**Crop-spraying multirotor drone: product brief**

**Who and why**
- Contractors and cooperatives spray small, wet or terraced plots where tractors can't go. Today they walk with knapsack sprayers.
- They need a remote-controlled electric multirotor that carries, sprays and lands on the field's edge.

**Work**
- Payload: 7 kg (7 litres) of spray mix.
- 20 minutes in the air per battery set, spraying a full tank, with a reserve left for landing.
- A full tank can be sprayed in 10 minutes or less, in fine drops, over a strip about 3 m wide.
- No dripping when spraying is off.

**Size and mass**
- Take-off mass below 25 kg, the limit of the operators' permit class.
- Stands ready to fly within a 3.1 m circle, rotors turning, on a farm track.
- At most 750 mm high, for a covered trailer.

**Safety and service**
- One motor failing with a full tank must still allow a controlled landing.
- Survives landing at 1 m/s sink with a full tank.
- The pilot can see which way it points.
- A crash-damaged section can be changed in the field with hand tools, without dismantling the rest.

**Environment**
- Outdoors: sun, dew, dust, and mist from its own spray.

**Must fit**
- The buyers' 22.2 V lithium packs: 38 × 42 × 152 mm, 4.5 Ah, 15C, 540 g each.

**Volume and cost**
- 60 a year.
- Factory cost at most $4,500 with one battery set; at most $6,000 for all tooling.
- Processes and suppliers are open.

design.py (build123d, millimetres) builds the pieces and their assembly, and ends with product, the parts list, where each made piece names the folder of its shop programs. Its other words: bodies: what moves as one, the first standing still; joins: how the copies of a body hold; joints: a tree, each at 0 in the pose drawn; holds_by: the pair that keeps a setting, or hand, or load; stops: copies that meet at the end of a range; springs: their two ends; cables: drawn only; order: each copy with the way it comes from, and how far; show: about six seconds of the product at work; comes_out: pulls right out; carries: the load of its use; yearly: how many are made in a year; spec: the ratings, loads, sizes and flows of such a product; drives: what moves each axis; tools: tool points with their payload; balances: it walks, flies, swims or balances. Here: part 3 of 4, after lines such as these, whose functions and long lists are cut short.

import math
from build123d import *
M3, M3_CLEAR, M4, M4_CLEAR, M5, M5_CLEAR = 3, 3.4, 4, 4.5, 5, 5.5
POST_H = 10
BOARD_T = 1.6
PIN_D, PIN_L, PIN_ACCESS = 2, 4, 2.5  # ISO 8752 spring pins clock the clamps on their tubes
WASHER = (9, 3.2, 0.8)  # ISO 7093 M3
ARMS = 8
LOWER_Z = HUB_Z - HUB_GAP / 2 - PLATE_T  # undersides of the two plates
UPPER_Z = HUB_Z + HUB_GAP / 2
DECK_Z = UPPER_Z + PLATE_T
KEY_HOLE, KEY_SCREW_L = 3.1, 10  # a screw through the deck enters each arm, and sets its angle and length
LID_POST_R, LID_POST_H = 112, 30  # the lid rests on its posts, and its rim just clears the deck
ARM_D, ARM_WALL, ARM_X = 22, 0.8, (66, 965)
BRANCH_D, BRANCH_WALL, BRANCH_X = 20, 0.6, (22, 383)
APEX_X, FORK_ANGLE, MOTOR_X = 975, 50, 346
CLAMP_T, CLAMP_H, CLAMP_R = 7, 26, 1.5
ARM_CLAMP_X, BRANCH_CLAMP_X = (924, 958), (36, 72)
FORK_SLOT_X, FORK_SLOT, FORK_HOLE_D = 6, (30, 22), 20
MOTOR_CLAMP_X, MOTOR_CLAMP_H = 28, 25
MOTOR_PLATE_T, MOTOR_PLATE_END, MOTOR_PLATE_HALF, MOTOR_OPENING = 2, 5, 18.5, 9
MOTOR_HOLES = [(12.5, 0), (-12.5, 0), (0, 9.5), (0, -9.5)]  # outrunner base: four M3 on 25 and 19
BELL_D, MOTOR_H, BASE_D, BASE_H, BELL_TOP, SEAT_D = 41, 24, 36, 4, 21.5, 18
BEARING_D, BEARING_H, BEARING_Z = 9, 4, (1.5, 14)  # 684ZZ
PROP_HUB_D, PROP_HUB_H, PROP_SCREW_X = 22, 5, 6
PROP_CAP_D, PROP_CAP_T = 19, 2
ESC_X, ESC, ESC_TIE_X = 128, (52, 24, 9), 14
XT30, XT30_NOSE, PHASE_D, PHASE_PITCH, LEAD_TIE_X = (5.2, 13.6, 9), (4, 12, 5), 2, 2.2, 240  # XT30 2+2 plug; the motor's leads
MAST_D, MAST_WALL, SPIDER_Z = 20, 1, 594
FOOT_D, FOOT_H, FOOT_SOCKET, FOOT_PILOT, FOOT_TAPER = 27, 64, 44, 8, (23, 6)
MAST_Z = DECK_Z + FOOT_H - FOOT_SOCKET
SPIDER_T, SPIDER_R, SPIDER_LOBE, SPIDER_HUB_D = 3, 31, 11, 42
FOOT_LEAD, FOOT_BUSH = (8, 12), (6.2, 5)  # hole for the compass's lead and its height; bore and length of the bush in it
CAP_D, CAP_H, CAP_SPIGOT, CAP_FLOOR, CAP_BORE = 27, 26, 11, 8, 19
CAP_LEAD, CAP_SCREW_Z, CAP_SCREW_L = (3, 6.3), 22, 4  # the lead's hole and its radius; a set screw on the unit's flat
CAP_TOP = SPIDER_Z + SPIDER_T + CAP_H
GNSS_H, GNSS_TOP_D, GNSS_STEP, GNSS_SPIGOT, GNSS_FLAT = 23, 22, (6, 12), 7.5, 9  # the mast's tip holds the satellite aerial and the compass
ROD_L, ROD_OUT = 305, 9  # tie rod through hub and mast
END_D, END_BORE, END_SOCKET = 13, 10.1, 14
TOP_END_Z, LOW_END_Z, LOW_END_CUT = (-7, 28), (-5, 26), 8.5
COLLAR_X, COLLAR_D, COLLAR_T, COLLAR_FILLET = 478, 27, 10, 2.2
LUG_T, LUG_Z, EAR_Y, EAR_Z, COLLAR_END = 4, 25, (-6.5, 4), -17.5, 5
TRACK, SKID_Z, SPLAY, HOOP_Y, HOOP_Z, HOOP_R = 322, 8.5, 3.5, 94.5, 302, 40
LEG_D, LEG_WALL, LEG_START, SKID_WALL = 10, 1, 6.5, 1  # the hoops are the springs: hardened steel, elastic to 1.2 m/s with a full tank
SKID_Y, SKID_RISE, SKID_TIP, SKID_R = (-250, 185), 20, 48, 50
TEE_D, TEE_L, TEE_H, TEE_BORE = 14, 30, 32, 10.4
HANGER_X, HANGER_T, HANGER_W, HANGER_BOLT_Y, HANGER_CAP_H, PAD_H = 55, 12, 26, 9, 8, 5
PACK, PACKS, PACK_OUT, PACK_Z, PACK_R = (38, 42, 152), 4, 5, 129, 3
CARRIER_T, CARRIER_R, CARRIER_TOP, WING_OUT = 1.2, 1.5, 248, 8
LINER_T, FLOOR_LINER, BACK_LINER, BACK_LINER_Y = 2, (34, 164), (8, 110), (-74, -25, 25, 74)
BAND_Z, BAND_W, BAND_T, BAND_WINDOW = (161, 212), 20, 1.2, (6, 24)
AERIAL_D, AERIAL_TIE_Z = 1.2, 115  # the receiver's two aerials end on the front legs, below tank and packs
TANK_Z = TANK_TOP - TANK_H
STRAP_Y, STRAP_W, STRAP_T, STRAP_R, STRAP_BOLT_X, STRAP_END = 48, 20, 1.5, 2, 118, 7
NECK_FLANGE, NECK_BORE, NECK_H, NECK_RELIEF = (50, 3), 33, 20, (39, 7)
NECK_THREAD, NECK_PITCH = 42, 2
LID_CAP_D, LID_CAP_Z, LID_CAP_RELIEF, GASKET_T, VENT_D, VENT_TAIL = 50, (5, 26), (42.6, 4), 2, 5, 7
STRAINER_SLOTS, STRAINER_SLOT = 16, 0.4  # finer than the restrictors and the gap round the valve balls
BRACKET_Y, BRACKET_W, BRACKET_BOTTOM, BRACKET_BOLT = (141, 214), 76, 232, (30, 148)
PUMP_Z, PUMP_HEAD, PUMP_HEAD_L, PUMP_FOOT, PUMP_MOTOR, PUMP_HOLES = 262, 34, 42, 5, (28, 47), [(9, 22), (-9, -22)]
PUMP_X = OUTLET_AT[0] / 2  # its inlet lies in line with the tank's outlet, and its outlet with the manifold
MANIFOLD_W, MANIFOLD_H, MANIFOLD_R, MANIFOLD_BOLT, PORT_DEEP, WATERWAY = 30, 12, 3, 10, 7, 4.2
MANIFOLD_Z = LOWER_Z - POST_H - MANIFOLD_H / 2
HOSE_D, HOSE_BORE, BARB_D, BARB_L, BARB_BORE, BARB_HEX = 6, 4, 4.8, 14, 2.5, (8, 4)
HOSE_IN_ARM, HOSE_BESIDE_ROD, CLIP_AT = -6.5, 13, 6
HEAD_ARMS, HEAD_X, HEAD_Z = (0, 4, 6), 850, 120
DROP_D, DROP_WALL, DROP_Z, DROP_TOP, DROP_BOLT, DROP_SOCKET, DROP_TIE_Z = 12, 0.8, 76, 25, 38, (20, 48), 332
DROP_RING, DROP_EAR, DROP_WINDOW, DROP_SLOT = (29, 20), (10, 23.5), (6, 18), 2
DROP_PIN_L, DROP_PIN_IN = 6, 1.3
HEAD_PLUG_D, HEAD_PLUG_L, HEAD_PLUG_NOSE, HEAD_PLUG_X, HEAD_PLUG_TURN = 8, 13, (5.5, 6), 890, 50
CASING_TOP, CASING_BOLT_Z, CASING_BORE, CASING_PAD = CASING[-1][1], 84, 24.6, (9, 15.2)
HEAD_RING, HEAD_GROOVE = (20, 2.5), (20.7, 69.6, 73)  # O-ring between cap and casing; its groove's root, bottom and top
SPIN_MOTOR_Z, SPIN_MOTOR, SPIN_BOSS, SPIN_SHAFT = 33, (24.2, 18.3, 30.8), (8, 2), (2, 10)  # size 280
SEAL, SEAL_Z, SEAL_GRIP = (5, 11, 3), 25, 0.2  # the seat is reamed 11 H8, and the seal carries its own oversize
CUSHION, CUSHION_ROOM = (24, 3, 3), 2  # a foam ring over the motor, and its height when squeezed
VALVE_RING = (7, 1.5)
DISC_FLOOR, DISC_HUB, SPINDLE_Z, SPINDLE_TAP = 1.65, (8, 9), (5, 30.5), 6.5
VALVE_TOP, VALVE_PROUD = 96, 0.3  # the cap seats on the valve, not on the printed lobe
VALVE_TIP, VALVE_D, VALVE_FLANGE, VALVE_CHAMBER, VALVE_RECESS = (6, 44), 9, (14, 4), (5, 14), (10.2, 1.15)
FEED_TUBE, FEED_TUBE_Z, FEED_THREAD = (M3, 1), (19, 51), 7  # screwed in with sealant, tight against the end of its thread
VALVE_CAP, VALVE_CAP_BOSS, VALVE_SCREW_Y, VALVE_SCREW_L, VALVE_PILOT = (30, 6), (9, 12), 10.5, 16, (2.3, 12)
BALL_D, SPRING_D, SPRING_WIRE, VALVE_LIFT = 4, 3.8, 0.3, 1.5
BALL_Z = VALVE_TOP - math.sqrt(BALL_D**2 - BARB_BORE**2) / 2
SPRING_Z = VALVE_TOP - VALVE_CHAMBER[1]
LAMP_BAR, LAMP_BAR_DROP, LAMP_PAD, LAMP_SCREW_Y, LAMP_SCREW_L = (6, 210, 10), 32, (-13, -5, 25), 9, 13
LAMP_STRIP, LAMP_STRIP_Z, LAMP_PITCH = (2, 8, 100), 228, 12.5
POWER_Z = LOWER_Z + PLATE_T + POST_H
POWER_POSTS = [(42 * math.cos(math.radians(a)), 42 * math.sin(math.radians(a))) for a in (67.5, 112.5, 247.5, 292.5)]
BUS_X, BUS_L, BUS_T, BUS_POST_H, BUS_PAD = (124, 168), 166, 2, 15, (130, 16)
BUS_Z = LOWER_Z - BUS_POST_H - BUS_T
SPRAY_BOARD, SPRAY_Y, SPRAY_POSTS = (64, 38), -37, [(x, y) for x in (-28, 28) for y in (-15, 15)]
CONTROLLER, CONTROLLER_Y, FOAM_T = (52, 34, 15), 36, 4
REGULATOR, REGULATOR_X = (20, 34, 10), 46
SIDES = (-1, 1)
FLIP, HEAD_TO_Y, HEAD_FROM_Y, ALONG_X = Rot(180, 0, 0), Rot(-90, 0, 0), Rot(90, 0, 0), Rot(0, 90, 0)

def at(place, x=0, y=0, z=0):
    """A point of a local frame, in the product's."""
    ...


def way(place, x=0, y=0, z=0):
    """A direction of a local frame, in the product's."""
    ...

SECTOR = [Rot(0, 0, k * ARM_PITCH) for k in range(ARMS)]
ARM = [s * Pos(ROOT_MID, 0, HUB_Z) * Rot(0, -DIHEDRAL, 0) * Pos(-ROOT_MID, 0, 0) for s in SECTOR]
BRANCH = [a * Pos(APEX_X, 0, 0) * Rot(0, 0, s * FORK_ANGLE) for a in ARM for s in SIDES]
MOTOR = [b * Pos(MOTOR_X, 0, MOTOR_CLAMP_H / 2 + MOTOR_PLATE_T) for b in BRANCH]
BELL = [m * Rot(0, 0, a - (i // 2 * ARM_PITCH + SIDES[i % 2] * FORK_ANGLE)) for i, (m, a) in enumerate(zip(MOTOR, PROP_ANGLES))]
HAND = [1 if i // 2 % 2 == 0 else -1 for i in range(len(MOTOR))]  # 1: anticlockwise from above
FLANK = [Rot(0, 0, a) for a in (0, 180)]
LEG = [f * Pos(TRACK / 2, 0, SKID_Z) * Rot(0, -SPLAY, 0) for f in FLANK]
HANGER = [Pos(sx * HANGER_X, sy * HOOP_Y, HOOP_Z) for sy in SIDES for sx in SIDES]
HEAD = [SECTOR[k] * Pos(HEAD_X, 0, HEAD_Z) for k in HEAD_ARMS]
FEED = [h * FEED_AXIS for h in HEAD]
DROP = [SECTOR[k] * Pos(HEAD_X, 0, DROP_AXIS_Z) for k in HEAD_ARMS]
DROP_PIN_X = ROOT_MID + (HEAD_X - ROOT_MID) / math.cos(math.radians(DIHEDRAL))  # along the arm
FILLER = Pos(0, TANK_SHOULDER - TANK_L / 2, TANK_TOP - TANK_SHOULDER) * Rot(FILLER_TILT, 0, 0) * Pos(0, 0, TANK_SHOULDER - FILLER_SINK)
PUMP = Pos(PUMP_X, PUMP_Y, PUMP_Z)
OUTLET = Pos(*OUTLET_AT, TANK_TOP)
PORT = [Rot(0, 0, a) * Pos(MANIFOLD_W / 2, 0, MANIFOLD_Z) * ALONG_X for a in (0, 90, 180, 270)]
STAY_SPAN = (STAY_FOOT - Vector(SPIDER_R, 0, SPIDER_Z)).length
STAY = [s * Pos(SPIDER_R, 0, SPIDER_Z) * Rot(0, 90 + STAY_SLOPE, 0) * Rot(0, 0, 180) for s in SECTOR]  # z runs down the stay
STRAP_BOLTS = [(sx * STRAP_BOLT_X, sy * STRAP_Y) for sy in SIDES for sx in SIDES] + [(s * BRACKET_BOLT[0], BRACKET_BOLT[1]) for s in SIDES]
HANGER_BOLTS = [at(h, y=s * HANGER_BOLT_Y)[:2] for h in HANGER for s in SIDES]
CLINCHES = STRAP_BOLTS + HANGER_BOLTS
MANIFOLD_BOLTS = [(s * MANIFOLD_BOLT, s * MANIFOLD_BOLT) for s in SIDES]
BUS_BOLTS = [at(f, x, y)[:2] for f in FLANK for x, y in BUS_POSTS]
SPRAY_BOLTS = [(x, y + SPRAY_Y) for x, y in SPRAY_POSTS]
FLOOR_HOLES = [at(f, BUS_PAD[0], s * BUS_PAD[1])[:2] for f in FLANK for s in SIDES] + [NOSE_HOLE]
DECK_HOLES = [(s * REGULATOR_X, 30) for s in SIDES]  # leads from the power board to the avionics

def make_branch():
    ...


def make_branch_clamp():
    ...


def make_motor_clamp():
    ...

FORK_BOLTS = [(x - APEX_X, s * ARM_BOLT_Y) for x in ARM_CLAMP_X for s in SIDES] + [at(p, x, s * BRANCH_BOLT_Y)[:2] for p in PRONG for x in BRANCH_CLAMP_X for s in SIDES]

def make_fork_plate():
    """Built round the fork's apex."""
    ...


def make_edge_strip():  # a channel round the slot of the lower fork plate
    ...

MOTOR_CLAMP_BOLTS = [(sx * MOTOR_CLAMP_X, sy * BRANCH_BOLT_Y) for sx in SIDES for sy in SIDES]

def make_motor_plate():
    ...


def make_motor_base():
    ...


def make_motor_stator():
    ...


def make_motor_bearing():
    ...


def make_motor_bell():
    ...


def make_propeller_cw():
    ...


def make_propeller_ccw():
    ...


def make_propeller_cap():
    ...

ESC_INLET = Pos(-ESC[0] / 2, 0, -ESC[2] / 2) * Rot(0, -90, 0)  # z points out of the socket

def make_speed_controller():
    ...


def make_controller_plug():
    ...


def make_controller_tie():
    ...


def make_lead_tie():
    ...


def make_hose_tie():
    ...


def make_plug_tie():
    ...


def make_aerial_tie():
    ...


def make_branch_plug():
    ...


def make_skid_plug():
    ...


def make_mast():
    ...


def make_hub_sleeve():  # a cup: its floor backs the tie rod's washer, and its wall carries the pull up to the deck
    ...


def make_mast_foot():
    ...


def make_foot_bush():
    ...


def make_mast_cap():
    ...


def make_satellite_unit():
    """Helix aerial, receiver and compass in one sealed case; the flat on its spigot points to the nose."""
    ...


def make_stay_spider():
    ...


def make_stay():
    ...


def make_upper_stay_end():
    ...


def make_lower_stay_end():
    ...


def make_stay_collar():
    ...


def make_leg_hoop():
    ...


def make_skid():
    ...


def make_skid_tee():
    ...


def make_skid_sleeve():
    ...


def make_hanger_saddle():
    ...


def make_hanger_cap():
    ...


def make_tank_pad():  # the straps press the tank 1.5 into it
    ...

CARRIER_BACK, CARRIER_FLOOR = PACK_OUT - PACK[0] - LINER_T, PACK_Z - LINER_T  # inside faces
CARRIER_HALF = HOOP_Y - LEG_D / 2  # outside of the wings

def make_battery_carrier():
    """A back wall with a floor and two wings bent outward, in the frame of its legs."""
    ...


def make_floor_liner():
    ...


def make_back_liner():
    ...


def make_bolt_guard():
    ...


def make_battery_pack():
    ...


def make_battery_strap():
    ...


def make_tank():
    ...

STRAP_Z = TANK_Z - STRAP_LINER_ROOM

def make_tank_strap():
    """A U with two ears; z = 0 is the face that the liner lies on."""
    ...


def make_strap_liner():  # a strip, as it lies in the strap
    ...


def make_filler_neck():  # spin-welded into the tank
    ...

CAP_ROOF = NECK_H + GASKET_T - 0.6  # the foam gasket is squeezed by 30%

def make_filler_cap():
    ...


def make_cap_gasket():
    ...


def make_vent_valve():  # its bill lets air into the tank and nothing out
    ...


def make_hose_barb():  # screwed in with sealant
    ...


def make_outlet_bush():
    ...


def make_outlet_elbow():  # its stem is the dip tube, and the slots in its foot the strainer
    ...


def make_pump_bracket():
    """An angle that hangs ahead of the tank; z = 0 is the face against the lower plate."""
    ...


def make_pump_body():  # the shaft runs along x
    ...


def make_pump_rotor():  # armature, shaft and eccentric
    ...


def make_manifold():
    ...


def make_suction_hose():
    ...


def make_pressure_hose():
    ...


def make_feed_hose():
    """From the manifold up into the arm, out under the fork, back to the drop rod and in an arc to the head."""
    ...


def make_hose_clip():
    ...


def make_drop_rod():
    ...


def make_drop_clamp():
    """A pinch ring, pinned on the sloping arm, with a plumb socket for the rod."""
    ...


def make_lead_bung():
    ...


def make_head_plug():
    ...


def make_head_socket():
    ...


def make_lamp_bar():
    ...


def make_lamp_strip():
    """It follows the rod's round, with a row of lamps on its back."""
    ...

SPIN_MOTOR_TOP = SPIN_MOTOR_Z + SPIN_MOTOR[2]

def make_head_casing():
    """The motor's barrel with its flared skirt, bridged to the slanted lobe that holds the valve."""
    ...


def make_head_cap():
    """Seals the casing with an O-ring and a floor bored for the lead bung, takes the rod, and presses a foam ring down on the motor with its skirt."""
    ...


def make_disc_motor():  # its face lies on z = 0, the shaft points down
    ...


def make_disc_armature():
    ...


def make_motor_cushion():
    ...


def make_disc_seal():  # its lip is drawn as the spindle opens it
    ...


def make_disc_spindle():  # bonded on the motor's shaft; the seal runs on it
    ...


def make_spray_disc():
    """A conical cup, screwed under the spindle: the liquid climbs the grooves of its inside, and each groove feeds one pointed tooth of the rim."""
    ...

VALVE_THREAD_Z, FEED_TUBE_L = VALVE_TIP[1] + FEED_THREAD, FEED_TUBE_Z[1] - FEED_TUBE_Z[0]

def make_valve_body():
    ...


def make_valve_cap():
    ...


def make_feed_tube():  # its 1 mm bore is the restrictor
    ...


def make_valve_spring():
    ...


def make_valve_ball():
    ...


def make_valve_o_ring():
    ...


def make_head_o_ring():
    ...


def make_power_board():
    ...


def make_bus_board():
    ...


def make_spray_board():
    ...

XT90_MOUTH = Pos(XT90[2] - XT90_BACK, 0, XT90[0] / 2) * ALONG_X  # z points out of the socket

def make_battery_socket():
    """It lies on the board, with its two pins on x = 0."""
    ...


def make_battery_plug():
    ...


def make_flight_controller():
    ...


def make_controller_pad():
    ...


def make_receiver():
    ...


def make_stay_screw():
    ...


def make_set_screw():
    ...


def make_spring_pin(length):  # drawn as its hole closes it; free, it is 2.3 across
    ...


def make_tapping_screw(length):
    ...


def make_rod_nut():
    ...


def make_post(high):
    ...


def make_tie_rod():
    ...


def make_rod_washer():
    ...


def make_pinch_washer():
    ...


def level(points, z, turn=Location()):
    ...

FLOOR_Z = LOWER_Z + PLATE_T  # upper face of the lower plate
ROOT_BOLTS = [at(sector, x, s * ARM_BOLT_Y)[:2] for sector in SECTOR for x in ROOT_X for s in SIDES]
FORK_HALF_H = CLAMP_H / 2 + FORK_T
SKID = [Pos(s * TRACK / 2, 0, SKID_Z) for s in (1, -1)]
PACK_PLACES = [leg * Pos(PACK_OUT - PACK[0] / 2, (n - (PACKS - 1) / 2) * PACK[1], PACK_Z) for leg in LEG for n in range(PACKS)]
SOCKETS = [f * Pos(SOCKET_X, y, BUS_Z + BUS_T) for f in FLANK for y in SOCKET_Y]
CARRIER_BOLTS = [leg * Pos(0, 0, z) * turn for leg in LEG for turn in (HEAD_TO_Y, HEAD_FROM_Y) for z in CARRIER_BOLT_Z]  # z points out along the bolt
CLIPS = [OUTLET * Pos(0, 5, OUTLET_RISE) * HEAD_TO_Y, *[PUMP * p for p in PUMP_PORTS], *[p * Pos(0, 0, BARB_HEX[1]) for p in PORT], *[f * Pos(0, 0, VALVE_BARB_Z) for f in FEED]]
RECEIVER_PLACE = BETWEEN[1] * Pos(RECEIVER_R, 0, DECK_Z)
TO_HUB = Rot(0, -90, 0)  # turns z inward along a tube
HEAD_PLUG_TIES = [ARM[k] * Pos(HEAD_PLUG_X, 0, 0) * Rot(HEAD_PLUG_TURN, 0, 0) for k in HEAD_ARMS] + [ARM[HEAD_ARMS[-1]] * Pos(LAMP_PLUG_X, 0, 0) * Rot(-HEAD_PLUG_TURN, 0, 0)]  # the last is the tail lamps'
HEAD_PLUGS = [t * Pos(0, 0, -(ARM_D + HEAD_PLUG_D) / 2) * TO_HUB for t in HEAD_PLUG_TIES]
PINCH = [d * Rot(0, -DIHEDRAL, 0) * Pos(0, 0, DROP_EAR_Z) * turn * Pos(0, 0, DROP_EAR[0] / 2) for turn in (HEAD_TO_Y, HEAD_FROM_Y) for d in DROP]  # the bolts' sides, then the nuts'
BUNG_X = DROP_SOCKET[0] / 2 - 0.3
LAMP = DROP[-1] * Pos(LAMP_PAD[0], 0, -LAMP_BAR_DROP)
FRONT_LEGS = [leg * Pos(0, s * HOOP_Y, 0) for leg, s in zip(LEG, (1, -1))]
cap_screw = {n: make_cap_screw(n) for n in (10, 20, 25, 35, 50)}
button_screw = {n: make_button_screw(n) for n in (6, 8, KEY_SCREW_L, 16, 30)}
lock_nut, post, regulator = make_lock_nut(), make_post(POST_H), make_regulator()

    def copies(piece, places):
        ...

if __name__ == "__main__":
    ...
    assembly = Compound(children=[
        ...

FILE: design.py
        *copies(make_fork_plate(), [a * Pos(APEX_X, 0, z) for a in ARM for z in (-FORK_HALF_H, CLAMP_H / 2)]),  # Fork plate
        *copies(make_edge_strip(), [a * Pos(APEX_X + FORK_SLOT_X, 0, -FORK_HALF_H) for a in ARM]),  # Edge strip
        *copies(cap_screw[35], [a * Pos(APEX_X + x, y, FORK_HALF_H) for a in ARM for x, y in FORK_BOLTS]),  # Fork bolt
        *copies(lock_nut, [a * Pos(APEX_X + x, y, -FORK_HALF_H) * FLIP for a in ARM for x, y in FORK_BOLTS]),  # Fork nut
        *copies(make_branch(), [b * Pos(BRANCH_X[0], 0, 0) * ALONG_X for b in BRANCH]),  # Branch
        *copies(make_branch_clamp(), [b * Pos(x, 0, 0) for b in BRANCH for x in BRANCH_CLAMP_X]),  # Branch clamp
        *copies(make_branch_plug(), [b * Pos(x, 0, 0) * Rot(0, s * 90, 0) for b in BRANCH for x, s in zip(BRANCH_X, SIDES)]),  # Branch plug
        *copies(make_speed_controller(), [b * Pos(ESC_X, 0, -BRANCH_D / 2) for b in BRANCH]),  # Speed controller
        *copies(make_controller_plug(), [b * Pos(ESC_X, 0, -BRANCH_D / 2) * ESC_INLET for b in BRANCH]),  # Controller plug
        *copies(make_lead_tie(), [b * Pos(LEAD_TIE_X, 0, 0) for b in BRANCH]),  # Lead tie
        *copies(make_controller_tie(), [b * Pos(ESC_X + s * ESC_TIE_X, 0, 0) for b in BRANCH for s in SIDES]),  # Controller tie
        *copies(make_motor_clamp(), [b * Pos(MOTOR_X + s * MOTOR_CLAMP_X, 0, 0) for b in BRANCH for s in SIDES]),  # Motor clamp
        *copies(make_motor_plate(), [m * Pos(0, 0, -MOTOR_PLATE_T) for m in MOTOR]),  # Motor plate
        *copies(cap_screw[20], [m * Pos(x, y, 0) for m in MOTOR for x, y in MOTOR_CLAMP_BOLTS]),  # Motor clamp screw, thread lock
        *copies(button_screw[6], [m * Pos(x, y, -MOTOR_PLATE_T) * FLIP for m in MOTOR for x, y in MOTOR_HOLES]),  # Motor screw, thread lock
        *copies(make_motor_base(), MOTOR),  # Motor base
        *copies(make_motor_stator(), MOTOR),  # Motor stator
        *copies(make_motor_bearing(), [m * Pos(0, 0, z) for m in MOTOR for z in BEARING_Z]),  # Motor bearing
        *copies(make_motor_bell(), BELL),  # Motor bell
        *copies(make_propeller_ccw(), [b * Pos(0, 0, MOTOR_H) for b, hand in zip(BELL, HAND) if hand > 0]),  # Propeller CCW
        *copies(make_propeller_cw(), [b * Pos(0, 0, MOTOR_H) for b, hand in zip(BELL, HAND) if hand < 0]),  # Propeller CW
        *copies(make_propeller_cap(), [b * Pos(0, 0, MOTOR_H + PROP_HUB_H) for b in BELL]),  # Propeller cap
        *copies(cap_screw[10], [b * Pos(s * PROP_SCREW_X, 0, MOTOR_H + PROP_HUB_H + PROP_CAP_T) for b in BELL for s in SIDES]),  # Propeller screw, thread lock
        Pos(0, 0, FLOOR_Z) * make_hub_sleeve(),  # Hub sleeve-1
        Pos(0, 0, DECK_Z) * make_mast_foot(),  # Mast foot-1
        Pos(-FOOT_D / 2, 0, DECK_Z + FOOT_LEAD[1]) * TO_HUB * make_foot_bush(),  # Foot bush-1
        Pos(0, 0, MAST_Z) * make_mast(),  # Mast-1
        Pos(0, 0, SPIDER_Z) * make_stay_spider(),  # Stay spider-1
        Pos(0, 0, SPIDER_Z + SPIDER_T) * make_mast_cap(),  # Mast cap-1
        Pos(0, 0, CAP_TOP) * make_satellite_unit(),  # Satellite unit-1
        Pos(0, GNSS_FLAT + CAP_SCREW_L, SPIDER_Z + SPIDER_T + CAP_SCREW_Z) * HEAD_TO_Y * make_set_screw(),  # Cap set screw, thread lock-1
        Pos(0, 0, LOWER_Z - ROD_OUT + ROD_L) * make_tie_rod(),  # Tie rod-1
        Pos(0, 0, LOWER_Z) * FLIP * make_rod_washer(),  # Rod washer-1
        *copies(make_rod_nut(), [Pos(0, 0, LOWER_Z - 1) * FLIP, Pos(0, 0, SPIDER_Z + SPIDER_T + CAP_FLOOR)]),  # Rod nut
        *copies(make_stay(), [s * Pos(0, 0, TOP_END_Z[1] - END_SOCKET + 1) for s in STAY]),  # Stay
        *copies(make_upper_stay_end(), STAY),  # Upper stay end
        *copies(make_lower_stay_end(), [s * Pos(0, 0, STAY_SPAN) * FLIP for s in STAY]),  # Lower stay end
        *copies(make_stay_collar(), [a * Pos(COLLAR_X, 0, 0) for a in ARM]),  # Stay collar
        *copies(cap_screw[10], [a * Pos(COLLAR_X, EAR_Y[1], EAR_Z) * HEAD_TO_Y for a in ARM]),  # Collar screw, thread lock
        *copies(make_stay_screw(), [s * Pos(SPIDER_R, 0, SPIDER_Z + SPIDER_T) for s in SECTOR] + [a * Pos(COLLAR_X, -LUG_T, LUG_Z) * HEAD_FROM_Y for a in ARM]),  # Stay screw, thread lock
        *copies(make_leg_hoop(), [Pos(0, s * HOOP_Y, 0) for s in SIDES]),  # Leg hoop
        *copies(make_aerial_tie(), [leg * Pos(0, 0, AERIAL_TIE_Z) * TO_HUB for leg in FRONT_LEGS]),  # Aerial tie
        *copies(make_hanger_saddle(), HANGER),  # Hanger saddle
        *copies(make_hanger_cap(), HANGER),  # Hanger cap
        *copies(button_screw[30], level(HANGER_BOLTS, HOOP_Z - HANGER_CAP_H, FLIP)),  # Hanger screw, thread lock
        *copies(make_tank_pad(), [h * Pos(0, 0, -HANGER_CAP_H) for h in HANGER]),  # Tank pad
        *copies(make_skid(), SKID),  # Skid
        *copies(make_skid_tee(), [s * Pos(0, sy * HOOP_Y, 0) * Rot(0, lean, 0) for s, lean in zip(SKID, (-SPLAY, SPLAY)) for sy in SIDES]),  # Skid tee
        *copies(make_skid_sleeve(), [s * turn * Pos(0, 0, HOOP_Y + TEE_L / 2) for s in SKID for turn in (HEAD_FROM_Y, HEAD_TO_Y)]),  # Skid sleeve
        *copies(make_skid_plug(), [s * Pos(0, SKID_Y[0], 0) * HEAD_FROM_Y for s in SKID]),  # Skid plug
        *copies(make_battery_carrier(), LEG),  # Battery carrier
        *copies(button_screw[16], [b * Pos(0, 0, CARRIER_HALF - CARRIER_T) * FLIP for b in CARRIER_BOLTS]),  # Carrier bolt
        *copies(lock_nut, [b * Pos(0, 0, HOOP_Y + LEG_D / 2) for b in CARRIER_BOLTS]),  # Carrier nut
        *copies(make_floor_liner(), [leg * Pos(PACK_OUT - PACK[0] / 2, 0, CARRIER_FLOOR) for leg in LEG]),  # Floor liner
        *copies(make_back_liner(), [leg * Pos(CARRIER_BACK, y, (PACK_Z + CARRIER_TOP) / 2) * ALONG_X * Rot(0, 0, 90) for leg in LEG for y in BACK_LINER_Y]),  # Back liner
        *copies(make_bolt_guard(), [b * Pos(0, 0, CARRIER_HALF - CARRIER_T) * FLIP for b in CARRIER_BOLTS]),  # Bolt guard
        *copies(make_battery_pack(), PACK_PLACES),  # Battery pack
        *copies(make_battery_strap(), [leg * Pos(0, 0, z) for leg in LEG for z in BAND_Z]),  # Battery strap
        Pos(0, 0, TANK_Z) * make_tank(),  # Tank-1
        *copies(make_tank_strap(), [Pos(0, s * STRAP_Y, STRAP_Z) for s in SIDES]),  # Tank strap
        *copies(make_strap_liner(), [Pos(0, s * STRAP_Y, STRAP_Z) for s in SIDES]),  # Strap liner
        *copies(button_screw[6], level(STRAP_BOLTS, LOWER_Z - STRAP_T, FLIP)),  # Strap screw, thread lock
        FILLER * make_filler_neck(),  # Filler neck-1
        FILLER * make_filler_cap(),  # Filler cap-1
        FILLER * Pos(0, 0, CAP_ROOF - GASKET_T) * make_cap_gasket(),  # Cap gasket-1
        FILLER * make_vent_valve(),  # Vent valve-1
        OUTLET * make_outlet_bush(),  # Outlet bush-1
        OUTLET * make_outlet_elbow(),  # Outlet elbow-1
        Pos(0, 0, LOWER_Z) * make_pump_bracket(),  # Pump bracket-1
        PUMP * make_pump_body(),  # Pump body-1
        PUMP * make_pump_rotor(),  # Pump rotor-1
        *copies(button_screw[6], [Pos(PUMP_X + x, BRACKET_Y[1], PUMP_Z + z) * HEAD_FROM_Y for x, z in PUMP_HOLES]),  # Pump screw
        Pos(0, 0, MANIFOLD_Z) * make_manifold(),  # Manifold-1
        *copies(post, level(MANIFOLD_BOLTS, LOWER_Z - POST_H)),  # Manifold post
        *copies(button_screw[6], level(MANIFOLD_BOLTS, FLOOR_Z)),  # Manifold post screw
        *copies(button_screw[16], level(MANIFOLD_BOLTS, MANIFOLD_Z - MANIFOLD_H / 2, FLIP)),  # Manifold screw
        *copies(make_hose_barb(), PORT),  # Hose barb
        Location() * make_suction_hose(),  # Suction hose-1
        Location() * make_pressure_hose(),  # Pressure hose-1
        *copies(make_feed_hose(), [SECTOR[k] for k in HEAD_ARMS]),  # Feed hose
        *copies(make_hose_clip(), [c * Pos(0, 0, CLIP_AT) for c in CLIPS]),  # Hose clip
        *copies(make_hose_tie(), [SECTOR[k] * Pos(HEAD_X, 0, DROP_TIE_Z) * Rot(0, -90, 0) for k in HEAD_ARMS]),  # Hose tie
        *copies(make_drop_clamp(), DROP),  # Drop clamp
        *copies(make_spring_pin(DROP_PIN_L), [ARM[k] * Pos(DROP_PIN_X, 0, DROP_PIN_IN - ARM_D / 2) for k in HEAD_ARMS]),  # Drop pin
        *copies(make_pinch_washer(), PINCH),  # Pinch washer

        *copies(cap_screw[20], [p * Pos(0, 0, WASHER[2]) for p in PINCH[:len(DROP)]]),  # Pinch bolt
        *copies(lock_nut, [p * Pos(0, 0, WASHER[2]) for p in PINCH[len(DROP):]]),  # Pinch nut
        *copies(make_lead_bung(), [d * Pos(BUNG_X, 0, -DROP_WINDOW[1]) * ALONG_X for d in DROP] + [h * Pos(0, 0, DROP_Z) * Rot(0, 0, 90) for h in HEAD]),  # Lead bung
        *copies(make_head_socket(), HEAD_PLUGS),  # Head socket
        *copies(make_head_plug(), HEAD_PLUGS),  # Head plug
        *copies(make_plug_tie(), [t * Pos(HEAD_PLUG_L / 2, 0, 0) for t in HEAD_PLUG_TIES]),  # Plug tie
        LAMP * make_lamp_bar(),  # Lamp bar-1
        *copies(make_tapping_screw(LAMP_SCREW_L), [LAMP * Pos(-LAMP_BAR[0], s * LAMP_SCREW_Y, 0) * TO_HUB for s in SIDES]),  # Lamp screw
        HEAD[-1] * Pos(0, 0, LAMP_STRIP_Z - HEAD_Z) * make_lamp_strip(),  # Lamp strip-1
        *copies(make_drop_rod(), [h * Pos(0, 0, DROP_Z) for h in HEAD]),  # Drop rod
        *copies(cap_screw[25], [d * Pos(0, DROP_SOCKET[0] / 2, -DROP_BOLT) * HEAD_TO_Y for d in DROP]),  # Drop bolt
        *copies(lock_nut, [d * Pos(0, -DROP_SOCKET[0] / 2, -DROP_BOLT) * HEAD_FROM_Y for d in DROP]),  # Drop nut
        *copies(make_head_casing(), HEAD),  # Head casing
        *copies(make_head_cap(), HEAD),  # Head cap
        *copies(make_head_o_ring(), [h * Pos(0, 0, sum(HEAD_GROOVE[1:]) / 2) for h in HEAD]),  # Head O-ring
        *copies(cap_screw[35], [h * Pos(0, CASING_PAD[1], CASING_BOLT_Z) * HEAD_TO_Y for h in HEAD]),  # Head bolt
        *copies(lock_nut, [h * Pos(0, -CASING_PAD[1], CASING_BOLT_Z) * HEAD_FROM_Y for h in HEAD]),  # Head nut
        *copies(make_disc_motor(), [h * Pos(0, 0, SPIN_MOTOR_Z) for h in HEAD]),  # Disc motor
        *copies(make_disc_armature(), [h * Pos(0, 0, SPIN_MOTOR_Z) for h in HEAD]),  # Disc armature
        *copies(make_motor_cushion(), [h * Pos(0, 0, SPIN_MOTOR_TOP - (CUSHION[2] - CUSHION_ROOM) / 2) for h in HEAD]),  # Motor cushion
        *copies(make_disc_seal(), [h * Pos(0, 0, SEAL_Z) for h in HEAD]),  # Disc seal
        *copies(make_disc_spindle(), HEAD),  # Disc spindle
        *copies(make_spray_disc(), HEAD),  # Spray disc
        *copies(button_screw[8], [h * Pos(0, 0, DISC_FLOOR) * FLIP for h in HEAD]),  # Disc screw, thread lock
        *copies(make_valve_body(), FEED),  # Valve body
        *copies(make_feed_tube(), [f * Pos(0, 0, FEED_TUBE_Z[0]) for f in FEED]),  # Feed tube
        *copies(make_valve_spring(), [f * Pos(0, 0, SPRING_Z) for f in FEED]),  # Valve spring
        *copies(make_valve_ball(), [f * Pos(0, 0, BALL_Z) for f in FEED]),  # Valve ball
        *copies(make_valve_o_ring(), [f * Pos(0, 0, VALVE_TOP - VALVE_RECESS[1] / 2) for f in FEED]),  # Valve O-ring
        *copies(make_valve_cap(), FEED),  # Valve cap
        *copies(make_tapping_screw(VALVE_SCREW_L), [f * Pos(0, s * VALVE_SCREW_Y, VALVE_TOP + VALVE_CAP[1]) for f in FEED for s in SIDES]),  # Valve screw
        Pos(0, 0, POWER_Z) * make_power_board(),  # Power board-1
        *copies(post, level(POWER_POSTS, FLOOR_Z)),  # Power post
        *copies(button_screw[6], level(POWER_POSTS, LOWER_Z, FLIP) + level(POWER_POSTS, POWER_Z + BOARD_T)),  # Power screw
        *copies(make_bus_board(), [f * Pos(0, 0, BUS_Z) for f in FLANK]),  # Bus board
        *copies(make_post(BUS_POST_H), level(BUS_BOLTS, LOWER_Z - BUS_POST_H)),  # Bus post
        *copies(button_screw[6], level(BUS_BOLTS, FLOOR_Z) + level(BUS_BOLTS, BUS_Z, FLIP)),  # Bus screw
        *copies(make_battery_socket(), SOCKETS),  # Battery socket
        *copies(make_battery_plug(), [s * XT90_MOUTH for s in SOCKETS]),  # Battery plug
        Pos(0, SPRAY_Y, DECK_Z + POST_H) * make_spray_board(),  # Spray board-1
        *copies(post, level(SPRAY_BOLTS, DECK_Z)),  # Spray post
        *copies(button_screw[6], level(SPRAY_BOLTS, UPPER_Z, FLIP) + level(SPRAY_BOLTS, DECK_Z + POST_H + BOARD_T)),  # Spray screw
        Pos(0, CONTROLLER_Y, DECK_Z) * make_controller_pad(),  # Controller pad-1
        Pos(0, CONTROLLER_Y, DECK_Z + FOAM_T) * make_flight_controller(),  # Flight controller-1
        RECEIVER_PLACE * make_receiver(),  # Receiver-1
        Pos(REGULATOR_X, 0, DECK_Z) * regulator,  # Avionics regulator-1
        Pos(-REGULATOR_X, 0, DECK_Z) * regulator,  # Spray regulator-1
    ])


# ---------------------------------------------------------------- product

WORLD = Location()
UP, DOWN, OUT, IN, LEFT, RIGHT = (0, 0, 1), (0, 0, -1), (1, 0, 0), (-1, 0, 0), (0, 1, 0), (0, -1, 0)
ROTORS, HEADS = range(len(MOTOR)), range(len(HEAD))
CLAMP_SCREW, MOTOR_SCREW, PROP_SCREW = "Motor clamp screw, thread lock", "Motor screw, thread lock", "Propeller screw, thread lock"
COLLAR_SCREW, STAY_SCREW, HANGER_SCREW, STRAP_SCREW = "Collar screw, thread lock", "Stay screw, thread lock", "Hanger screw, thread lock", "Strap screw, thread lock"
DISC_SCREW, KEY_SCREW, SET_SCREW = "Disc screw, thread lock", "Key screw, thread lock", "Cap set screw, thread lock"


def one(name, index=0):
    return f"{name}-{index + 1}"


def lot(name, count, index=0):
    """The index-th run of count copies."""
    return [one(name, index * count + n) for n in range(count)]


def propeller_of(i):
    return one("Propeller CCW" if HAND[i] > 0 else "Propeller CW", HAND[:i].count(HAND[i]))


def made(material, finish, *names, **words):
    return {n: {"folder": n.lower().replace(" ", "_"), "material": material, "finish": finish, **words} for n in names}


def bought(what, *names, **words):
    return {n: {"bought": what, **words} for n in names}


def tapped(start, end, d=M3, pitch=0.5, male=False):
    return {"male": male, "d": d, "pitch": pitch, "from": list(start), "to": list(end)}


def post_threads(high):
    return [tapped((0, 0, 0), (0, 0, min(high / 2, 7))), tapped((0, 0, high), (0, 0, high - min(high / 2, 7)))]


OUTRUNNER = "brushless outrunner motor 3510, 480 KV, 22.2 V, 470 W, shaft 4, sensorless"
DISC_MOTOR = "small brushed DC motor 280, 12 V, 9500 rpm, with suppression capacitors"
PUMP_UNIT = "diaphragm pump 12 V 12 W, self-priming, 1 l/min at 1.5 bar, FKM diaphragm, motor with suppression capacitors"
BLACK, RED, ORANGE = "black anodised", "#c4232b plastic", "#d9541e plastic"
A2, BLACK_A2 = {"material": "stainless steel 304", "finish": "stainless"}, {"material": "stainless steel 304", "finish": "blackened steel"}

PIECES = {
    **made("aluminium 7075-T6", BLACK, "Lower plate", "Upper plate", "Fork plate", "Motor plate", "Stay spider", "Arm", "Branch", "Mast", "Stay", "Drop rod"),
    **made("aluminium 7075-T6", "#c9924a anodised", "Propeller cap"),
    **made("aluminium 6061-T6", BLACK, "Root clamp", "Arm clamp", "Branch clamp", "Motor clamp", "Stay collar", "Upper stay end", "Lower stay end", "Hub sleeve", "Mast foot", "Mast cap", "Hanger saddle", "Hanger cap"),
    **made("aluminium 6061-T6", "grey anodised", "Skid"),
    **made("alloy steel 42CrMo4", "zinc steel", "Leg hoop"),
    **made("aluminium 5052-H32", BLACK, "Battery carrier", "Tank strap", "Pump bracket"),
    **made("ASA", ORANGE, "Lid"),
    **made("PA12", ORANGE, "Side panel"),
    **made("PA12", RED, "Head casing", "Head cap"),
    **made("PA12", "dark grey plastic", "Spray disc"),
    **made("PA12", "grey plastic", "Skid tee"),
    **made("PA12", "black plastic", "Drop clamp"),
    **made("HDPE", "#b9480f plastic", "Tank"),
    **made("HDPE", "#1f6fb5 plastic", "Filler neck", threads=[tapped((0, 0, NECK_H), (0, 0, NECK_RELIEF[1]), NECK_THREAD, NECK_PITCH, True)]),
    **made("HDPE", "#3d8fe0 plastic", "Filler cap", threads=[tapped((0, 0, LID_CAP_Z[0]), (0, 0, CAP_ROOF - LID_CAP_RELIEF[1]), NECK_THREAD, NECK_PITCH)]),
    **made("acetal (POM)", "black plastic", "Manifold"),
    **made("acetal (POM)", "black plastic", "Valve body", threads=[tapped((0, 0, VALVE_TIP[1]), (0, 0, VALVE_THREAD_Z))]),
    **made("acetal (POM)", RED, "Valve cap"),
    **made("stainless steel 304", "blackened steel", "Feed tube", threads=[tapped((0, 0, FEED_TUBE_L), (0, 0, FEED_TUBE_L - FEED_THREAD), male=True)]),
    **made("stainless steel 303", "stainless", "Disc spindle"),
    **made("stainless steel 304", "stainless", "Valve spring"),
    **made("rubber EPDM", "black rubber", "Skid sleeve"),
    **made("foam", "dark grey foam", "Controller pad", "Floor liner", "Back liner", "Bolt guard", "Motor cushion", "Strap liner", "Cap gasket"),  # closed-cell
    **made("FR4", "green", "Spray board"),
    **made("FR4", "black", "Power board", "Bus board"),
    **bought(OUTRUNNER, "Motor base", material="aluminium", finish=BLACK, grams=12, threads=[tapped((x, y, 0), (x, y, BASE_H)) for x, y in MOTOR_HOLES]),
    **bought(OUTRUNNER, "Motor stator", material="copper on silicon steel", finish="copper", grams=48),
    **bought(OUTRUNNER, "Motor bearing", material="bearing steel", finish="steel", grams=1),
    **bought(OUTRUNNER, "Motor bell", material="aluminium and steel", finish="#55524a anodised", grams=36, threads=[tapped((s * PROP_SCREW_X, 0, MOTOR_H), (s * PROP_SCREW_X, 0, MOTOR_H - 4)) for s in SIDES]),
    **bought("carbon propeller 13 x 5.5, anticlockwise", "Propeller CCW", material="carbon fibre", finish="black plastic", grams=15),
    **bought("carbon propeller 13 x 5.5, clockwise", "Propeller CW", material="carbon fibre", finish="black plastic", grams=15),
    **bought("brushless speed controller 30 A, 22.2 V, for multirotors, without low-voltage cut-off, XT30 2+2 inlet and bullet sockets, coated", "Speed controller", finish="black plastic", grams=20),
    **bought("XT30 2+2 plug, 30 A", "Controller plug", material="PA6", finish="black plastic", grams=1.5),
    **bought("lithium polymer battery pack 22.2 V 4.5 Ah 15C, with balance lead", "Battery pack", finish="#303236 plastic", grams=540),
    **bought("XT90-S anti-spark plug 90 A, with pre-charge resistor", "Battery plug", material="PA6", finish="yellow plastic", grams=8),
    **bought("XT90PW board socket 90 A, horizontal", "Battery socket", material="PA6", finish="yellow plastic", grams=8),
    **bought("XT60I in-line plug 60 A, with signal pin", "Arm plug", material="PA6", finish="yellow plastic", grams=3.5),
    **bought("XT60I in-line socket 60 A, with signal pin", "Arm socket", material="PA6", finish="yellow plastic", grams=3.5),
    **bought("sealed in-line plug, 2 pins, 2 A, IP67", "Head plug", material="PA6", finish="black plastic", grams=1),
    **bought("sealed in-line socket, 2 pins, 2 A, IP67", "Head socket", material="PA6", finish="black plastic", grams=1),
    **bought("LED light bar 12 V 2 W, amber, 210 long, potted, with resistors and lead", "Lamp bar", material="PC", finish="#f3d9a8 plastic", grams=14),
    **bought("LED strip 12 V 0.5 W, white, 100 x 8, sealed, self-adhesive, with resistors", "Lamp strip", material="silicone", finish="white plastic", grams=1.5, flexible=True),
    **bought("hook-and-loop strap 20 mm", "Battery strap", material="fabric", finish="black fabric", grams=7, flexible=True),
    **bought("flight controller module 5 V, 10 outputs, with gyroscopes, accelerometers and barometer, position hold, and landing on a low battery", "Flight controller", finish="dark grey plastic", grams=40),
    **bought("GNSS receiver module with helix aerial and compass, 5 V, IP67", "Satellite unit", material="ASA", finish="black plastic", grams=18),
    **bought("radio receiver module 2.4 GHz, 5 V, with failsafe, telemetry and two coaxial aerials", "Receiver", finish="black plastic", grams=12),
    **bought("step-down regulator module 22.2 V to 5 V 3 A, fused, with battery voltage sensing", "Avionics regulator", finish="black plastic", grams=14),
    **bought("step-down regulator module 22.2 V to 12 V 3 A, fused, with two 2-pin outlet sockets", "Spray regulator", finish="black plastic", grams=14),
    **bought(PUMP_UNIT, "Pump body", material="PP and steel", finish="black plastic", grams=100, threads=[tapped((x, -PUMP_HEAD / 2 - PUMP_FOOT, z), (x, -PUMP_HEAD / 2, z)) for x, z in PUMP_HOLES]),
    **bought(PUMP_UNIT, "Pump rotor", material="steel", finish="copper", grams=40),
    **bought(DISC_MOTOR, "Disc motor", material="steel", finish="zinc steel", grams=28),
    **bought(DISC_MOTOR, "Disc armature", material="steel", finish="steel", grams=14),
    **bought("rotary lip seal 5 x 11 x 3, FKM", "Disc seal", material="rubber FKM", finish="black rubber", grams=0.3),
    **bought("hose barb fitting M5, hose 4 mm, straight, brass", "Hose barb", material="brass", finish="brass", grams=3.4, threads=[tapped((0, 0, 0), (0, 0, -4.5), M5, 0.8, True)]),
    **bought("tank bush 12 x 8, FKM", "Outlet bush", material="rubber FKM", finish="black rubber", grams=1),
    **bought("duckbill vent valve for a 5 mm hole, FKM, with hose tail", "Vent valve", material="rubber FKM", finish="black rubber", grams=0.5),
    **bought("rubber grommet for a 14 mm hole, 14 x 10, 1.5 mm panel", "Deck grommet", "Floor grommet", material="rubber EPDM", finish="black rubber", grams=0.8, flexible=True),
    **bought("rubber grommet for a 32 mm hole, 32 x 26.5, 1.5 mm panel", "Lid grommet", material="rubber EPDM", finish="black rubber", grams=2.5, flexible=True),
    **bought("sealing bung for a 6 mm hole and two 1.4 mm leads", "Lead bung", material="silicone", finish="black rubber", grams=0.15, flexible=True),
    **bought("edge strip for 1.2 mm sheet, EPDM, 90 long", "Edge strip", material="rubber EPDM", finish="black rubber", grams=0.5, flexible=True),
    **bought("open tube end bush, dia. 22", "Arm bush", material="LDPE", finish="black plastic", grams=0.4),
    **bought("open cable bush for an 8 mm hole", "Foot bush", material="LDPE", finish="black plastic", grams=0.15),
    **bought(f"tank outlet elbow with dip tube and {STRAINER_SLOT} mm strainer foot, beaded stem for an 8 mm bush, hose 4 mm", "Outlet elbow", material="PP", finish="black plastic", grams=5),
    **bought("polyurethane hose 6 x 4", "Suction hose", "Pressure hose", "Feed hose", material="TPU", finish="#d8d2bd plastic", tube=HOSE_D, flexible=True),
    **bought("spring hose clip 6 mm, stainless", "Hose clip", material="stainless spring steel 301", finish="stainless", grams=0.4, flexible=True),
    **bought("cable tie 3.6 x 140, black nylon", "Controller tie", material="PA6", finish="black plastic", grams=0.6, flexible=True),
    **bought("cable tie 7.6 x 200, black nylon", "Arm tie", material="PA6", finish="black plastic", grams=1.1, flexible=True),
    **bought("cable tie 2.5 x 100, black nylon", "Hose tie", "Lead tie", "Socket tie", "Plug tie", "Aerial tie", material="PA6", finish="black plastic", grams=0.3, flexible=True),
    **bought("ribbed tube end plug, dia. 20", "Branch plug", material="LDPE", finish="#a8502c plastic", grams=1.8),
    **bought("ribbed tube end plug, dia. 10", "Skid plug", material="LDPE", finish="black plastic", grams=0.6),
    **bought("hexagon standoff M3 x 10, female-female, aluminium", "Power post", "Spray post", "Manifold post", material="aluminium", finish=BLACK, grams=0.5, threads=post_threads(POST_H)),
    **bought("hexagon standoff M3 x 15, female-female, aluminium", "Bus post", material="aluminium", finish=BLACK, grams=0.8, threads=post_threads(BUS_POST_H)),
    **bought("hexagon standoff M3 x 30, female-female, aluminium", "Lid post", material="aluminium", finish=BLACK, grams=1.6, threads=post_threads(LID_POST_H)),
    **bought("large washer ISO7093 M5, 15 x 1", "Rod washer", material="stainless steel 304", grams=1.2),
    **bought("large washer ISO7093 M3, 9 x 0.8", "Pinch washer", material="stainless steel 304", grams=0.35),
    **bought(f"slotted spring pin ISO 8752 {PIN_D} x {PIN_L}, stainless", "Clamp pin", material="stainless spring steel 301", finish="stainless", grams=0.06, flexible=True),
    **bought(f"slotted spring pin ISO 8752 {PIN_D} x {DROP_PIN_L}, stainless", "Drop pin", material="stainless spring steel 301", finish="stainless", grams=0.09, flexible=True),
    # Clamp bolts are tightened to 0.6 N m, those on PA12 to 0.3, the tie rod to 2 and the stay screws to 2.5; every machine screw without a lock nut has thread lock or a nylon patch
    **bought("ISO4762 M3x50", "Root bolt", **BLACK_A2),
    **bought("ISO4762 M3x35", "Fork bolt", "Head bolt", **BLACK_A2),
    **bought("ISO4762 M3x25", "Drop bolt", **BLACK_A2),
    **bought("ISO4762 M3x20", CLAMP_SCREW, "Pinch bolt", **BLACK_A2),
    **bought("ISO4762 M3x10", PROP_SCREW, COLLAR_SCREW, **BLACK_A2),
    **bought("ISO4762 M4x10", STAY_SCREW, **BLACK_A2),
    **bought(f"ISO4026 M3x{CAP_SCREW_L}", SET_SCREW, **BLACK_A2),  # its lock, like the lid screws', is a nylon patch (DIN 267-28): a liquid one cracks ASA
    **bought(f"ISO7380 M3x{KEY_SCREW_L}", KEY_SCREW, **A2),
    **bought("ISO7380 M3x30", HANGER_SCREW, **A2),
    **bought("ISO7380 M3x16", "Carrier bolt", "Manifold screw", **A2),
    **bought("ISO7380 M3x8", DISC_SCREW, **A2),
    **bought("ISO7380 M3x6", MOTOR_SCREW, STRAP_SCREW, "Lid screw", "Pump screw", "Power screw", "Bus screw", "Spray screw", "Manifold post screw", **A2),
    **bought("ISO10511 M3", "Root nut", "Fork nut", "Carrier nut", "Pinch nut", "Drop nut", "Head nut", **BLACK_A2),
    **bought("ISO7040 M5", "Rod nut", **A2),
    **bought(f"ROD M5x{ROD_L}", "Tie rod", **A2),
    **bought("CLINCH M3", "Clinch nut"),  # hardened and plated, as 7075 asks
    **bought(f"TAPPING 2.9x{VALVE_SCREW_L}", "Valve screw", **A2),
    **bought(f"TAPPING 2.9x{LAMP_SCREW_L}", "Lamp screw", **A2),
    **bought(f"FOOT 10x{PAD_H}", "Tank pad"),
    **bought(f"BALL {BALL_D}", "Valve ball", material="stainless steel 316"),
    **bought("ORING {}x{}".format(*VALVE_RING), "Valve O-ring", material="rubber FKM"),
    **bought("ORING {}x{}".format(*HEAD_RING), "Head O-ring", material="rubber FKM"),
}

JOINS = [
    *[[c, one("Arm", k), "clamp"] for k in range(ARMS) for c in (*lot("Root clamp", 2, k), *lot("Arm clamp", 2, k), one("Stay collar", k))],
    *[[one("Arm tie", k), one("Arm", k), "tie"] for k in range(ARMS)],
    *[[bush, one("Arm", k), "press"] for k in range(ARMS) for bush in lot("Arm bush", 2, k)],
    *[[one("Edge strip", k), one("Fork plate", 2 * k), "snap"] for k in range(ARMS)],
    *[[ring, "Upper plate-1", "snap"] for ring in lot("Deck grommet", len(DECK_HOLES))],
    *[[ring, "Lower plate-1", "snap"] for ring in lot("Floor grommet", len(FLOOR_HOLES))], ["Lid grommet-1", "Lid-1", "snap"], ["Foot bush-1", "Mast foot-1", "press"],
    *[[one("Clamp pin", k), one("Arm clamp", 2 * k), "press"] for k in range(ARMS)],
    *[[one("Clamp pin", ARMS + n * len(ROTORS) + i), held, "press"] for i in ROTORS for n, held in enumerate((one("Branch clamp", 2 * i + 1), one("Motor clamp", 2 * i)))],
    *[[one("Socket tie", k), one(held, k), "tie"] for k in range(ARMS) for held in ("Arm", "Arm socket")],
    *[[one("Arm plug", k), one("Arm socket", k), "press"] for k in range(ARMS)],  # held by its sprung contacts and pulled by hand
    *[[one(end, k), one("Stay", k), "glue"] for k in range(ARMS) for end in ("Upper stay end", "Lower stay end")],
    *[[c, one("Branch", i), "clamp"] for i in ROTORS for c in lot("Branch clamp", 2, i) + lot("Motor clamp", 2, i)],
    *[[end, one("Branch", i), "press"] for i in ROTORS for end in lot("Branch plug", 2, i)],
    *[[tie, one(held, i), "tie"] for i in ROTORS for tie in lot("Controller tie", 2, i) for held in ("Branch", "Speed controller")],
    *[[one("Lead tie", i), one("Branch", i), "tie"] for i in ROTORS],
    *[[one("Controller plug", i), one("Speed controller", i), "press"] for i in ROTORS],  # held by its sprung contacts and pulled by hand
    *[[nut, "Lower plate-1", "press"] for nut in lot("Clinch nut", len(CLINCHES))],
    *[[tie, "Leg hoop-2", "tie"] for tie in lot("Aerial tie", len(FRONT_LEGS))],
    *[[one("Strap liner", n), one("Tank strap", n), "glue"] for n in range(2)],
    *[[one("Hanger cap", n), one("Leg hoop", n // 2), "clamp"] for n in range(4)],
    *[[one("Tank pad", n), one("Hanger cap", n), "glue"] for n in range(4)],
    *[[one("Skid tee", n), tube_, "glue"] for n in range(4) for tube_ in (one("Skid", n // 2), one("Leg hoop", n % 2))],
    *[[one("Skid sleeve", n), one("Skid", n // 2), "press"] for n in range(4)],
    *[[one("Skid plug", n), one("Skid", n), "press"] for n in range(2)],
    *[[strap, held, "tie"] for n in range(2) for strap in lot("Battery strap", 2, n) for held in (one("Battery carrier", n), *lot("Battery pack", PACKS, n))],  # hook and loop, opened at each change of packs
    *[[liner, one("Battery carrier", n), "glue"] for n in range(2) for liner in (one("Floor liner", n), *lot("Back liner", len(BACK_LINER_Y), n), *lot("Bolt guard", 4, n))],
    *[[one("Battery socket", n), one("Bus board", n // PACKS), "solder"] for n in range(2 * PACKS)],
    *[[one("Battery plug", n), one("Battery socket", n), "press"] for n in range(2 * PACKS)],  # held by its sprung contacts and pulled by hand
    ["Filler neck-1", "Tank-1", "weld"], ["Outlet bush-1", "Tank-1", "snap"], ["Outlet elbow-1", "Outlet bush-1", "press"], ["Vent valve-1", "Filler cap-1", "snap"],
    *[[hose_, barb_, "press"] for hose_, barb_ in (("Suction hose-1", "Outlet elbow-1"), ("Suction hose-1", "Pump body-1"), ("Pressure hose-1", "Pump body-1"), ("Pressure hose-1", "Hose barb-2"))],
    *[[one("Feed hose", j), barb_, "press"] for j in HEADS for barb_ in (one("Hose barb", HEAD_ARMS[j] // 2), one("Valve cap", j))],
    *[[one("Hose clip", n), hose_, "clamp"] for n, hose_ in enumerate(["Suction hose-1"] * 2 + ["Pressure hose-1", "Feed hose-1", "Pressure hose-1", "Feed hose-2", "Feed hose-3"] + lot("Feed hose", 3))],
    *[[one("Hose tie", j), one(held, j), "tie"] for j in HEADS for held in ("Drop rod", "Feed hose")],
    *[[one("Drop clamp", j), one("Arm", HEAD_ARMS[j]), "clamp"] for j in HEADS],
    *[[one("Drop pin", j), one("Arm", HEAD_ARMS[j]), "press"] for j in HEADS],
    *[[one("Lead bung", n * len(HEADS) + j), one(held, j), "press"] for j in HEADS for n, held in enumerate(("Drop clamp", "Head cap"))],
    *[[one("Plug tie", j), held, "tie"] for j in HEADS for held in (one("Arm", HEAD_ARMS[j]), one("Head socket", j))],
    *[[one("Head plug", j), one("Head socket", j), "press"] for j in HEADS],  # held by its seal and pulled by hand
    ["Lamp strip-1", one("Drop rod", HEADS[-1]), "glue"],
    ["Plug tie-4", one("Arm", HEAD_ARMS[-1]), "tie"], ["Plug tie-4", "Head socket-4", "tie"], ["Head plug-4", "Head socket-4", "press"],  # the tail lamps' plug
    *[[one("Disc seal", j), one("Head casing", j), "press"] for j in HEADS],
    *[[one("Disc spindle", j), one("Disc armature", j), "glue"] for j in HEADS],  # retaining compound
    ["Flight controller-1", "Controller pad-1", "glue"],  # double-sided tape that peels off
    *[[one(unit), "Upper plate-1", "glue"] for unit in ("Controller pad", "Receiver", "Avionics regulator", "Spray regulator")],  # double-sided tape that peels off
]


def put(names, side=UP, frame=WORLD, travel=60):
    return {"put": [names] if isinstance(names, str) else names, "from": way(frame, *side), "travel": travel}


def first(*names):
    return {"put": list(names)}


def in_place(names, how):
    return {"put": names, "in_place": how}


def group(name, *steps):
    return {"group": name, "steps": list(steps)}


def branch_steps(i):
    b = BRANCH[i]
    return [
        group(f"motor {i + 1}", first(one("Motor plate", i)), put([one("Motor base", i), one("Motor stator", i), *lot("Motor bearing", 2, i), one("Motor bell", i)], UP, b, 10), put(lot(MOTOR_SCREW, 4, i), DOWN, b, 10)),
        group(f"branch {i + 1}", first(one("Branch", i)), put(lot("Motor clamp", 2, i), OUT, b, 75), put(one("Clamp pin", ARMS + len(ROTORS) + i), UP, b, 10), put(one("Branch plug", 2 * i), IN, b, 15), put(one("Branch plug", 2 * i + 1), OUT, b, 15),
              put(one("Speed controller", i), DOWN, b, 10), in_place(lot("Controller tie", 2, i), "tied"), put(f"@motor {i + 1}", UP, b, 15), put(lot(CLAMP_SCREW, 4, i), UP, b, 30), in_place([one("Lead tie", i)], "tied")),
    ]


def drop_steps(j):
    a = ARM[HEAD_ARMS[j]]
    return [put(one("Drop clamp", j), OUT, a, 140), put(one("Drop pin", j), DOWN, a, 40), put(one("Pinch washer", j), LEFT, a, 10), put(one("Pinch bolt", j), LEFT, a, 25),
            put(one("Pinch washer", len(HEADS) + j), RIGHT, a, 15), put(one("Pinch nut", j), RIGHT, a, 15), put(one("Head socket", j), DOWN, HEAD_PLUG_TIES[j], 10), in_place([one("Plug tie", j)], "tied")]


def arm_steps(k):
    """The fork is bolted up loosely on the bench; each tube then slides into its clamps, is pinned, and is clamped."""
    a, pair = ARM[k], (2 * k, 2 * k + 1)
    fork = group(f"fork {k + 1}", first(one("Fork plate", 2 * k)), put(one("Edge strip", k), DOWN, a, 10), put(lot("Arm clamp", 2, k) + lot("Branch clamp", 4, k), UP, a, 10),
                 put(one("Fork plate", 2 * k + 1), UP, a, 20), put(lot("Fork bolt", len(FORK_BOLTS), k), UP, a, 40), put(lot("Fork nut", len(FORK_BOLTS), k), DOWN, a, 15))
    return [*branch_steps(pair[0]), *branch_steps(pair[1]), fork, group(
        f"arm {k + 1}", first(one("Arm", k)), put(one("Stay collar", k), IN, a, 425), put(one(COLLAR_SCREW, k), LEFT, a, 20), *[step for j in HEADS if HEAD_ARMS[j] == k for step in drop_steps(j)],
        put(one("Arm bush", 2 * k), IN, a, 10), put(one("Arm bush", 2 * k + 1), OUT, a, 10), in_place([one("Arm tie", k)], "tied"), put(f"@fork {k + 1}", OUT, a, 55), put(one("Clamp pin", k), UP, a, 10),
        *[step for i in pair for step in (put(f"@branch {i + 1}", OUT, BRANCH[i], 70), put(one("Clamp pin", ARMS + i), UP, a, 10), put(one("Controller plug", i), IN, BRANCH[i], 6))]),
        put(f"@arm {k + 1}", OUT, a, 125), put(one(KEY_SCREW, k), travel=15),
        group(f"arm plug {k + 1}", first(one("Arm socket", k)), put(one("Arm plug", k), IN, a, 10)), put(f"@arm plug {k + 1}", UP, a, 20), in_place([one("Socket tie", k)], "tied")]


def stay_steps(k):
    return [group(f"stay {k + 1}", first(one("Stay", k)), put(one("Upper stay end", k), DOWN, STAY[k], 20), put(one("Lower stay end", k), UP, STAY[k], 20)),
            {"put": [f"@stay {k + 1}"], "path": [at(SECTOR[k], 0, 6, 0), at(SECTOR[k], 60, 10, 0), at(SECTOR[k], 0, 0, 260)]},
            put(one(STAY_SCREW, k), UP, WORLD, 15), put(one(STAY_SCREW, ARMS + k), RIGHT, ARM[k], 15)]


def head_steps(j):
    h, f = HEAD[j], FEED[j]
    return [group(f"valve {j + 1}", first(one("Valve body", j)), put(one("Feed tube", j), DOWN, f, 15)),
            group(f"disc drive {j + 1}", first(one("Disc motor", j), one("Disc armature", j)), put(one("Disc spindle", j), DOWN, h, 15)),
            group(f"head cap {j + 1}", first(one("Head cap", j)), put(one("Head O-ring", j), DOWN, h, 10), put(one("Lead bung", len(HEADS) + j), UP, h, 35)),
            group(f"head {j + 1}", first(one("Head casing", j)), put(one("Disc seal", j), DOWN, h, 15), put(f"@disc drive {j + 1}", UP, h, 95), put(one("Spray disc", j), DOWN, h, 20), put(one(DISC_SCREW, j), DOWN, h, 15),
                  put(f"@valve {j + 1}", UP, f, 80), put(one("Valve spring", j), UP, f, 20), put(one("Valve ball", j), UP, f, 10), put(one("Valve O-ring", j), UP, f, 10), put(one("Valve cap", j), UP, f, 10),
                  put(lot("Valve screw", 2, j), UP, f, 20), put(one("Motor cushion", j), UP, h, 35), put(f"@head cap {j + 1}", UP, h, 40), put(one("Drop rod", j), UP, h, 40), put(one("Head bolt", j), LEFT, h, 40), put(one("Head nut", j), RIGHT, h, 15)),
            put(f"@head {j + 1}", DOWN, h, 30), put(one("Drop bolt", j), LEFT, h, 30), put(one("Drop nut", j), RIGHT, h, 15), put(one("Lead bung", j), OUT, h, 8), put(one("Head plug", j), UP, HEAD_PLUGS[j], 7)]


def skid_steps(n):
    return [group(f"skid {n + 1}", first(one("Skid", n)), put(one("Skid sleeve", 2 * n + 1), RIGHT, WORLD, 390), put(lot("Skid tee", 2, n), RIGHT, WORLD, 365), put(one("Skid sleeve", 2 * n), RIGHT, WORLD, 160), put(one("Skid plug", n), RIGHT, WORLD, 15)),
            put(f"@skid {n + 1}", DOWN, LEG[n], TEE_H)]


def battery_steps(n):
    bolts, nuts, guards, packs = lot("Carrier bolt", 4, n), lot("Carrier nut", 4, n), lot("Bolt guard", 4, n), lot("Battery pack", PACKS, n)
    return [put(one("Battery carrier", n), OUT, LEG[n], 50), put(bolts[:2], RIGHT, LEG[n], 20), put(bolts[2:], LEFT, LEG[n], 20), put(nuts[:2], LEFT, LEG[n], 10), put(nuts[2:], RIGHT, LEG[n], 10),
            put([one("Floor liner", n), *lot("Back liner", len(BACK_LINER_Y), n)], OUT, LEG[n], 50), put(guards[:2], RIGHT, LEG[n], 10), put(guards[2:], LEFT, LEG[n], 10),
            put(packs[::2], OUT, LEG[n], 50), put(packs[1::2], OUT, LEG[n], 50), in_place(lot("Battery strap", 2, n), "threaded")]


# The leads have no steps: the power board gets its leads on the bench, preheated, and is varnished after; each arm is wired before it is mounted
ORDER = [
    first("Lower plate-1"), put(lot("Clinch nut", len(CLINCHES)), UP, travel=10), put(lot("Floor grommet", len(FLOOR_HOLES)), travel=10),
    put(lot("Power post", 4)), put(lot("Power screw", 4), DOWN), put(lot("Bus post", len(BUS_BOLTS)) + lot("Manifold post", 2), DOWN), put(lot("Bus screw", len(BUS_BOLTS)) + lot("Manifold post screw", 2)),
    put("Power board-1"), put(lot("Power screw", 4, 1)), put("Hub sleeve-1"),
    put(lot("Root clamp", 2 * ARMS)), put(lot("Side panel", ARMS)),
    group("deck", first("Upper plate-1"), put(lot("Deck grommet", len(DECK_HOLES)), travel=10), put(lot("Lid post", 4) + lot("Spray post", 4)), put(lot("Lid screw", 4) + lot("Spray screw", 4), DOWN), put("Spray board-1"), put(lot("Spray screw", 4, 1)),
          put(["Controller pad-1", "Receiver-1", "Avionics regulator-1", "Spray regulator-1"]), put("Flight controller-1")),
    put("@deck"), put(lot("Root bolt", len(ROOT_BOLTS))), put(lot("Root nut", len(ROOT_BOLTS)), DOWN),
    *[step for k in range(ARMS) for step in arm_steps(k)],
    put(lot("Hanger saddle", 4), DOWN), put(lot("Leg hoop", 2), DOWN), put(lot("Hanger cap", 4), DOWN), put(lot(HANGER_SCREW, 8), DOWN), put(lot("Tank pad", 4), DOWN),
    *skid_steps(0), *skid_steps(1),
    put("Mast foot-1"), put("Foot bush-1", IN, travel=8), group("lid", first("Lid-1"), put("Lid grommet-1", travel=10)), put("@lid", travel=80), put(lot("Lid screw", 4, 1)), put("Mast-1"), put("Stay spider-1"), put("Mast cap-1"),
    group("tie rod", first("Tie rod-1"), put("Rod nut-1", DOWN, travel=20), put("Rod washer-1", UP, travel=ROD_L)), put("@tie rod", DOWN, travel=ROD_L), put("Rod nut-2"), put("Satellite unit-1"), put(one(SET_SCREW), LEFT, travel=10),
    *[step for k in range(ARMS) for step in stay_steps(k)],
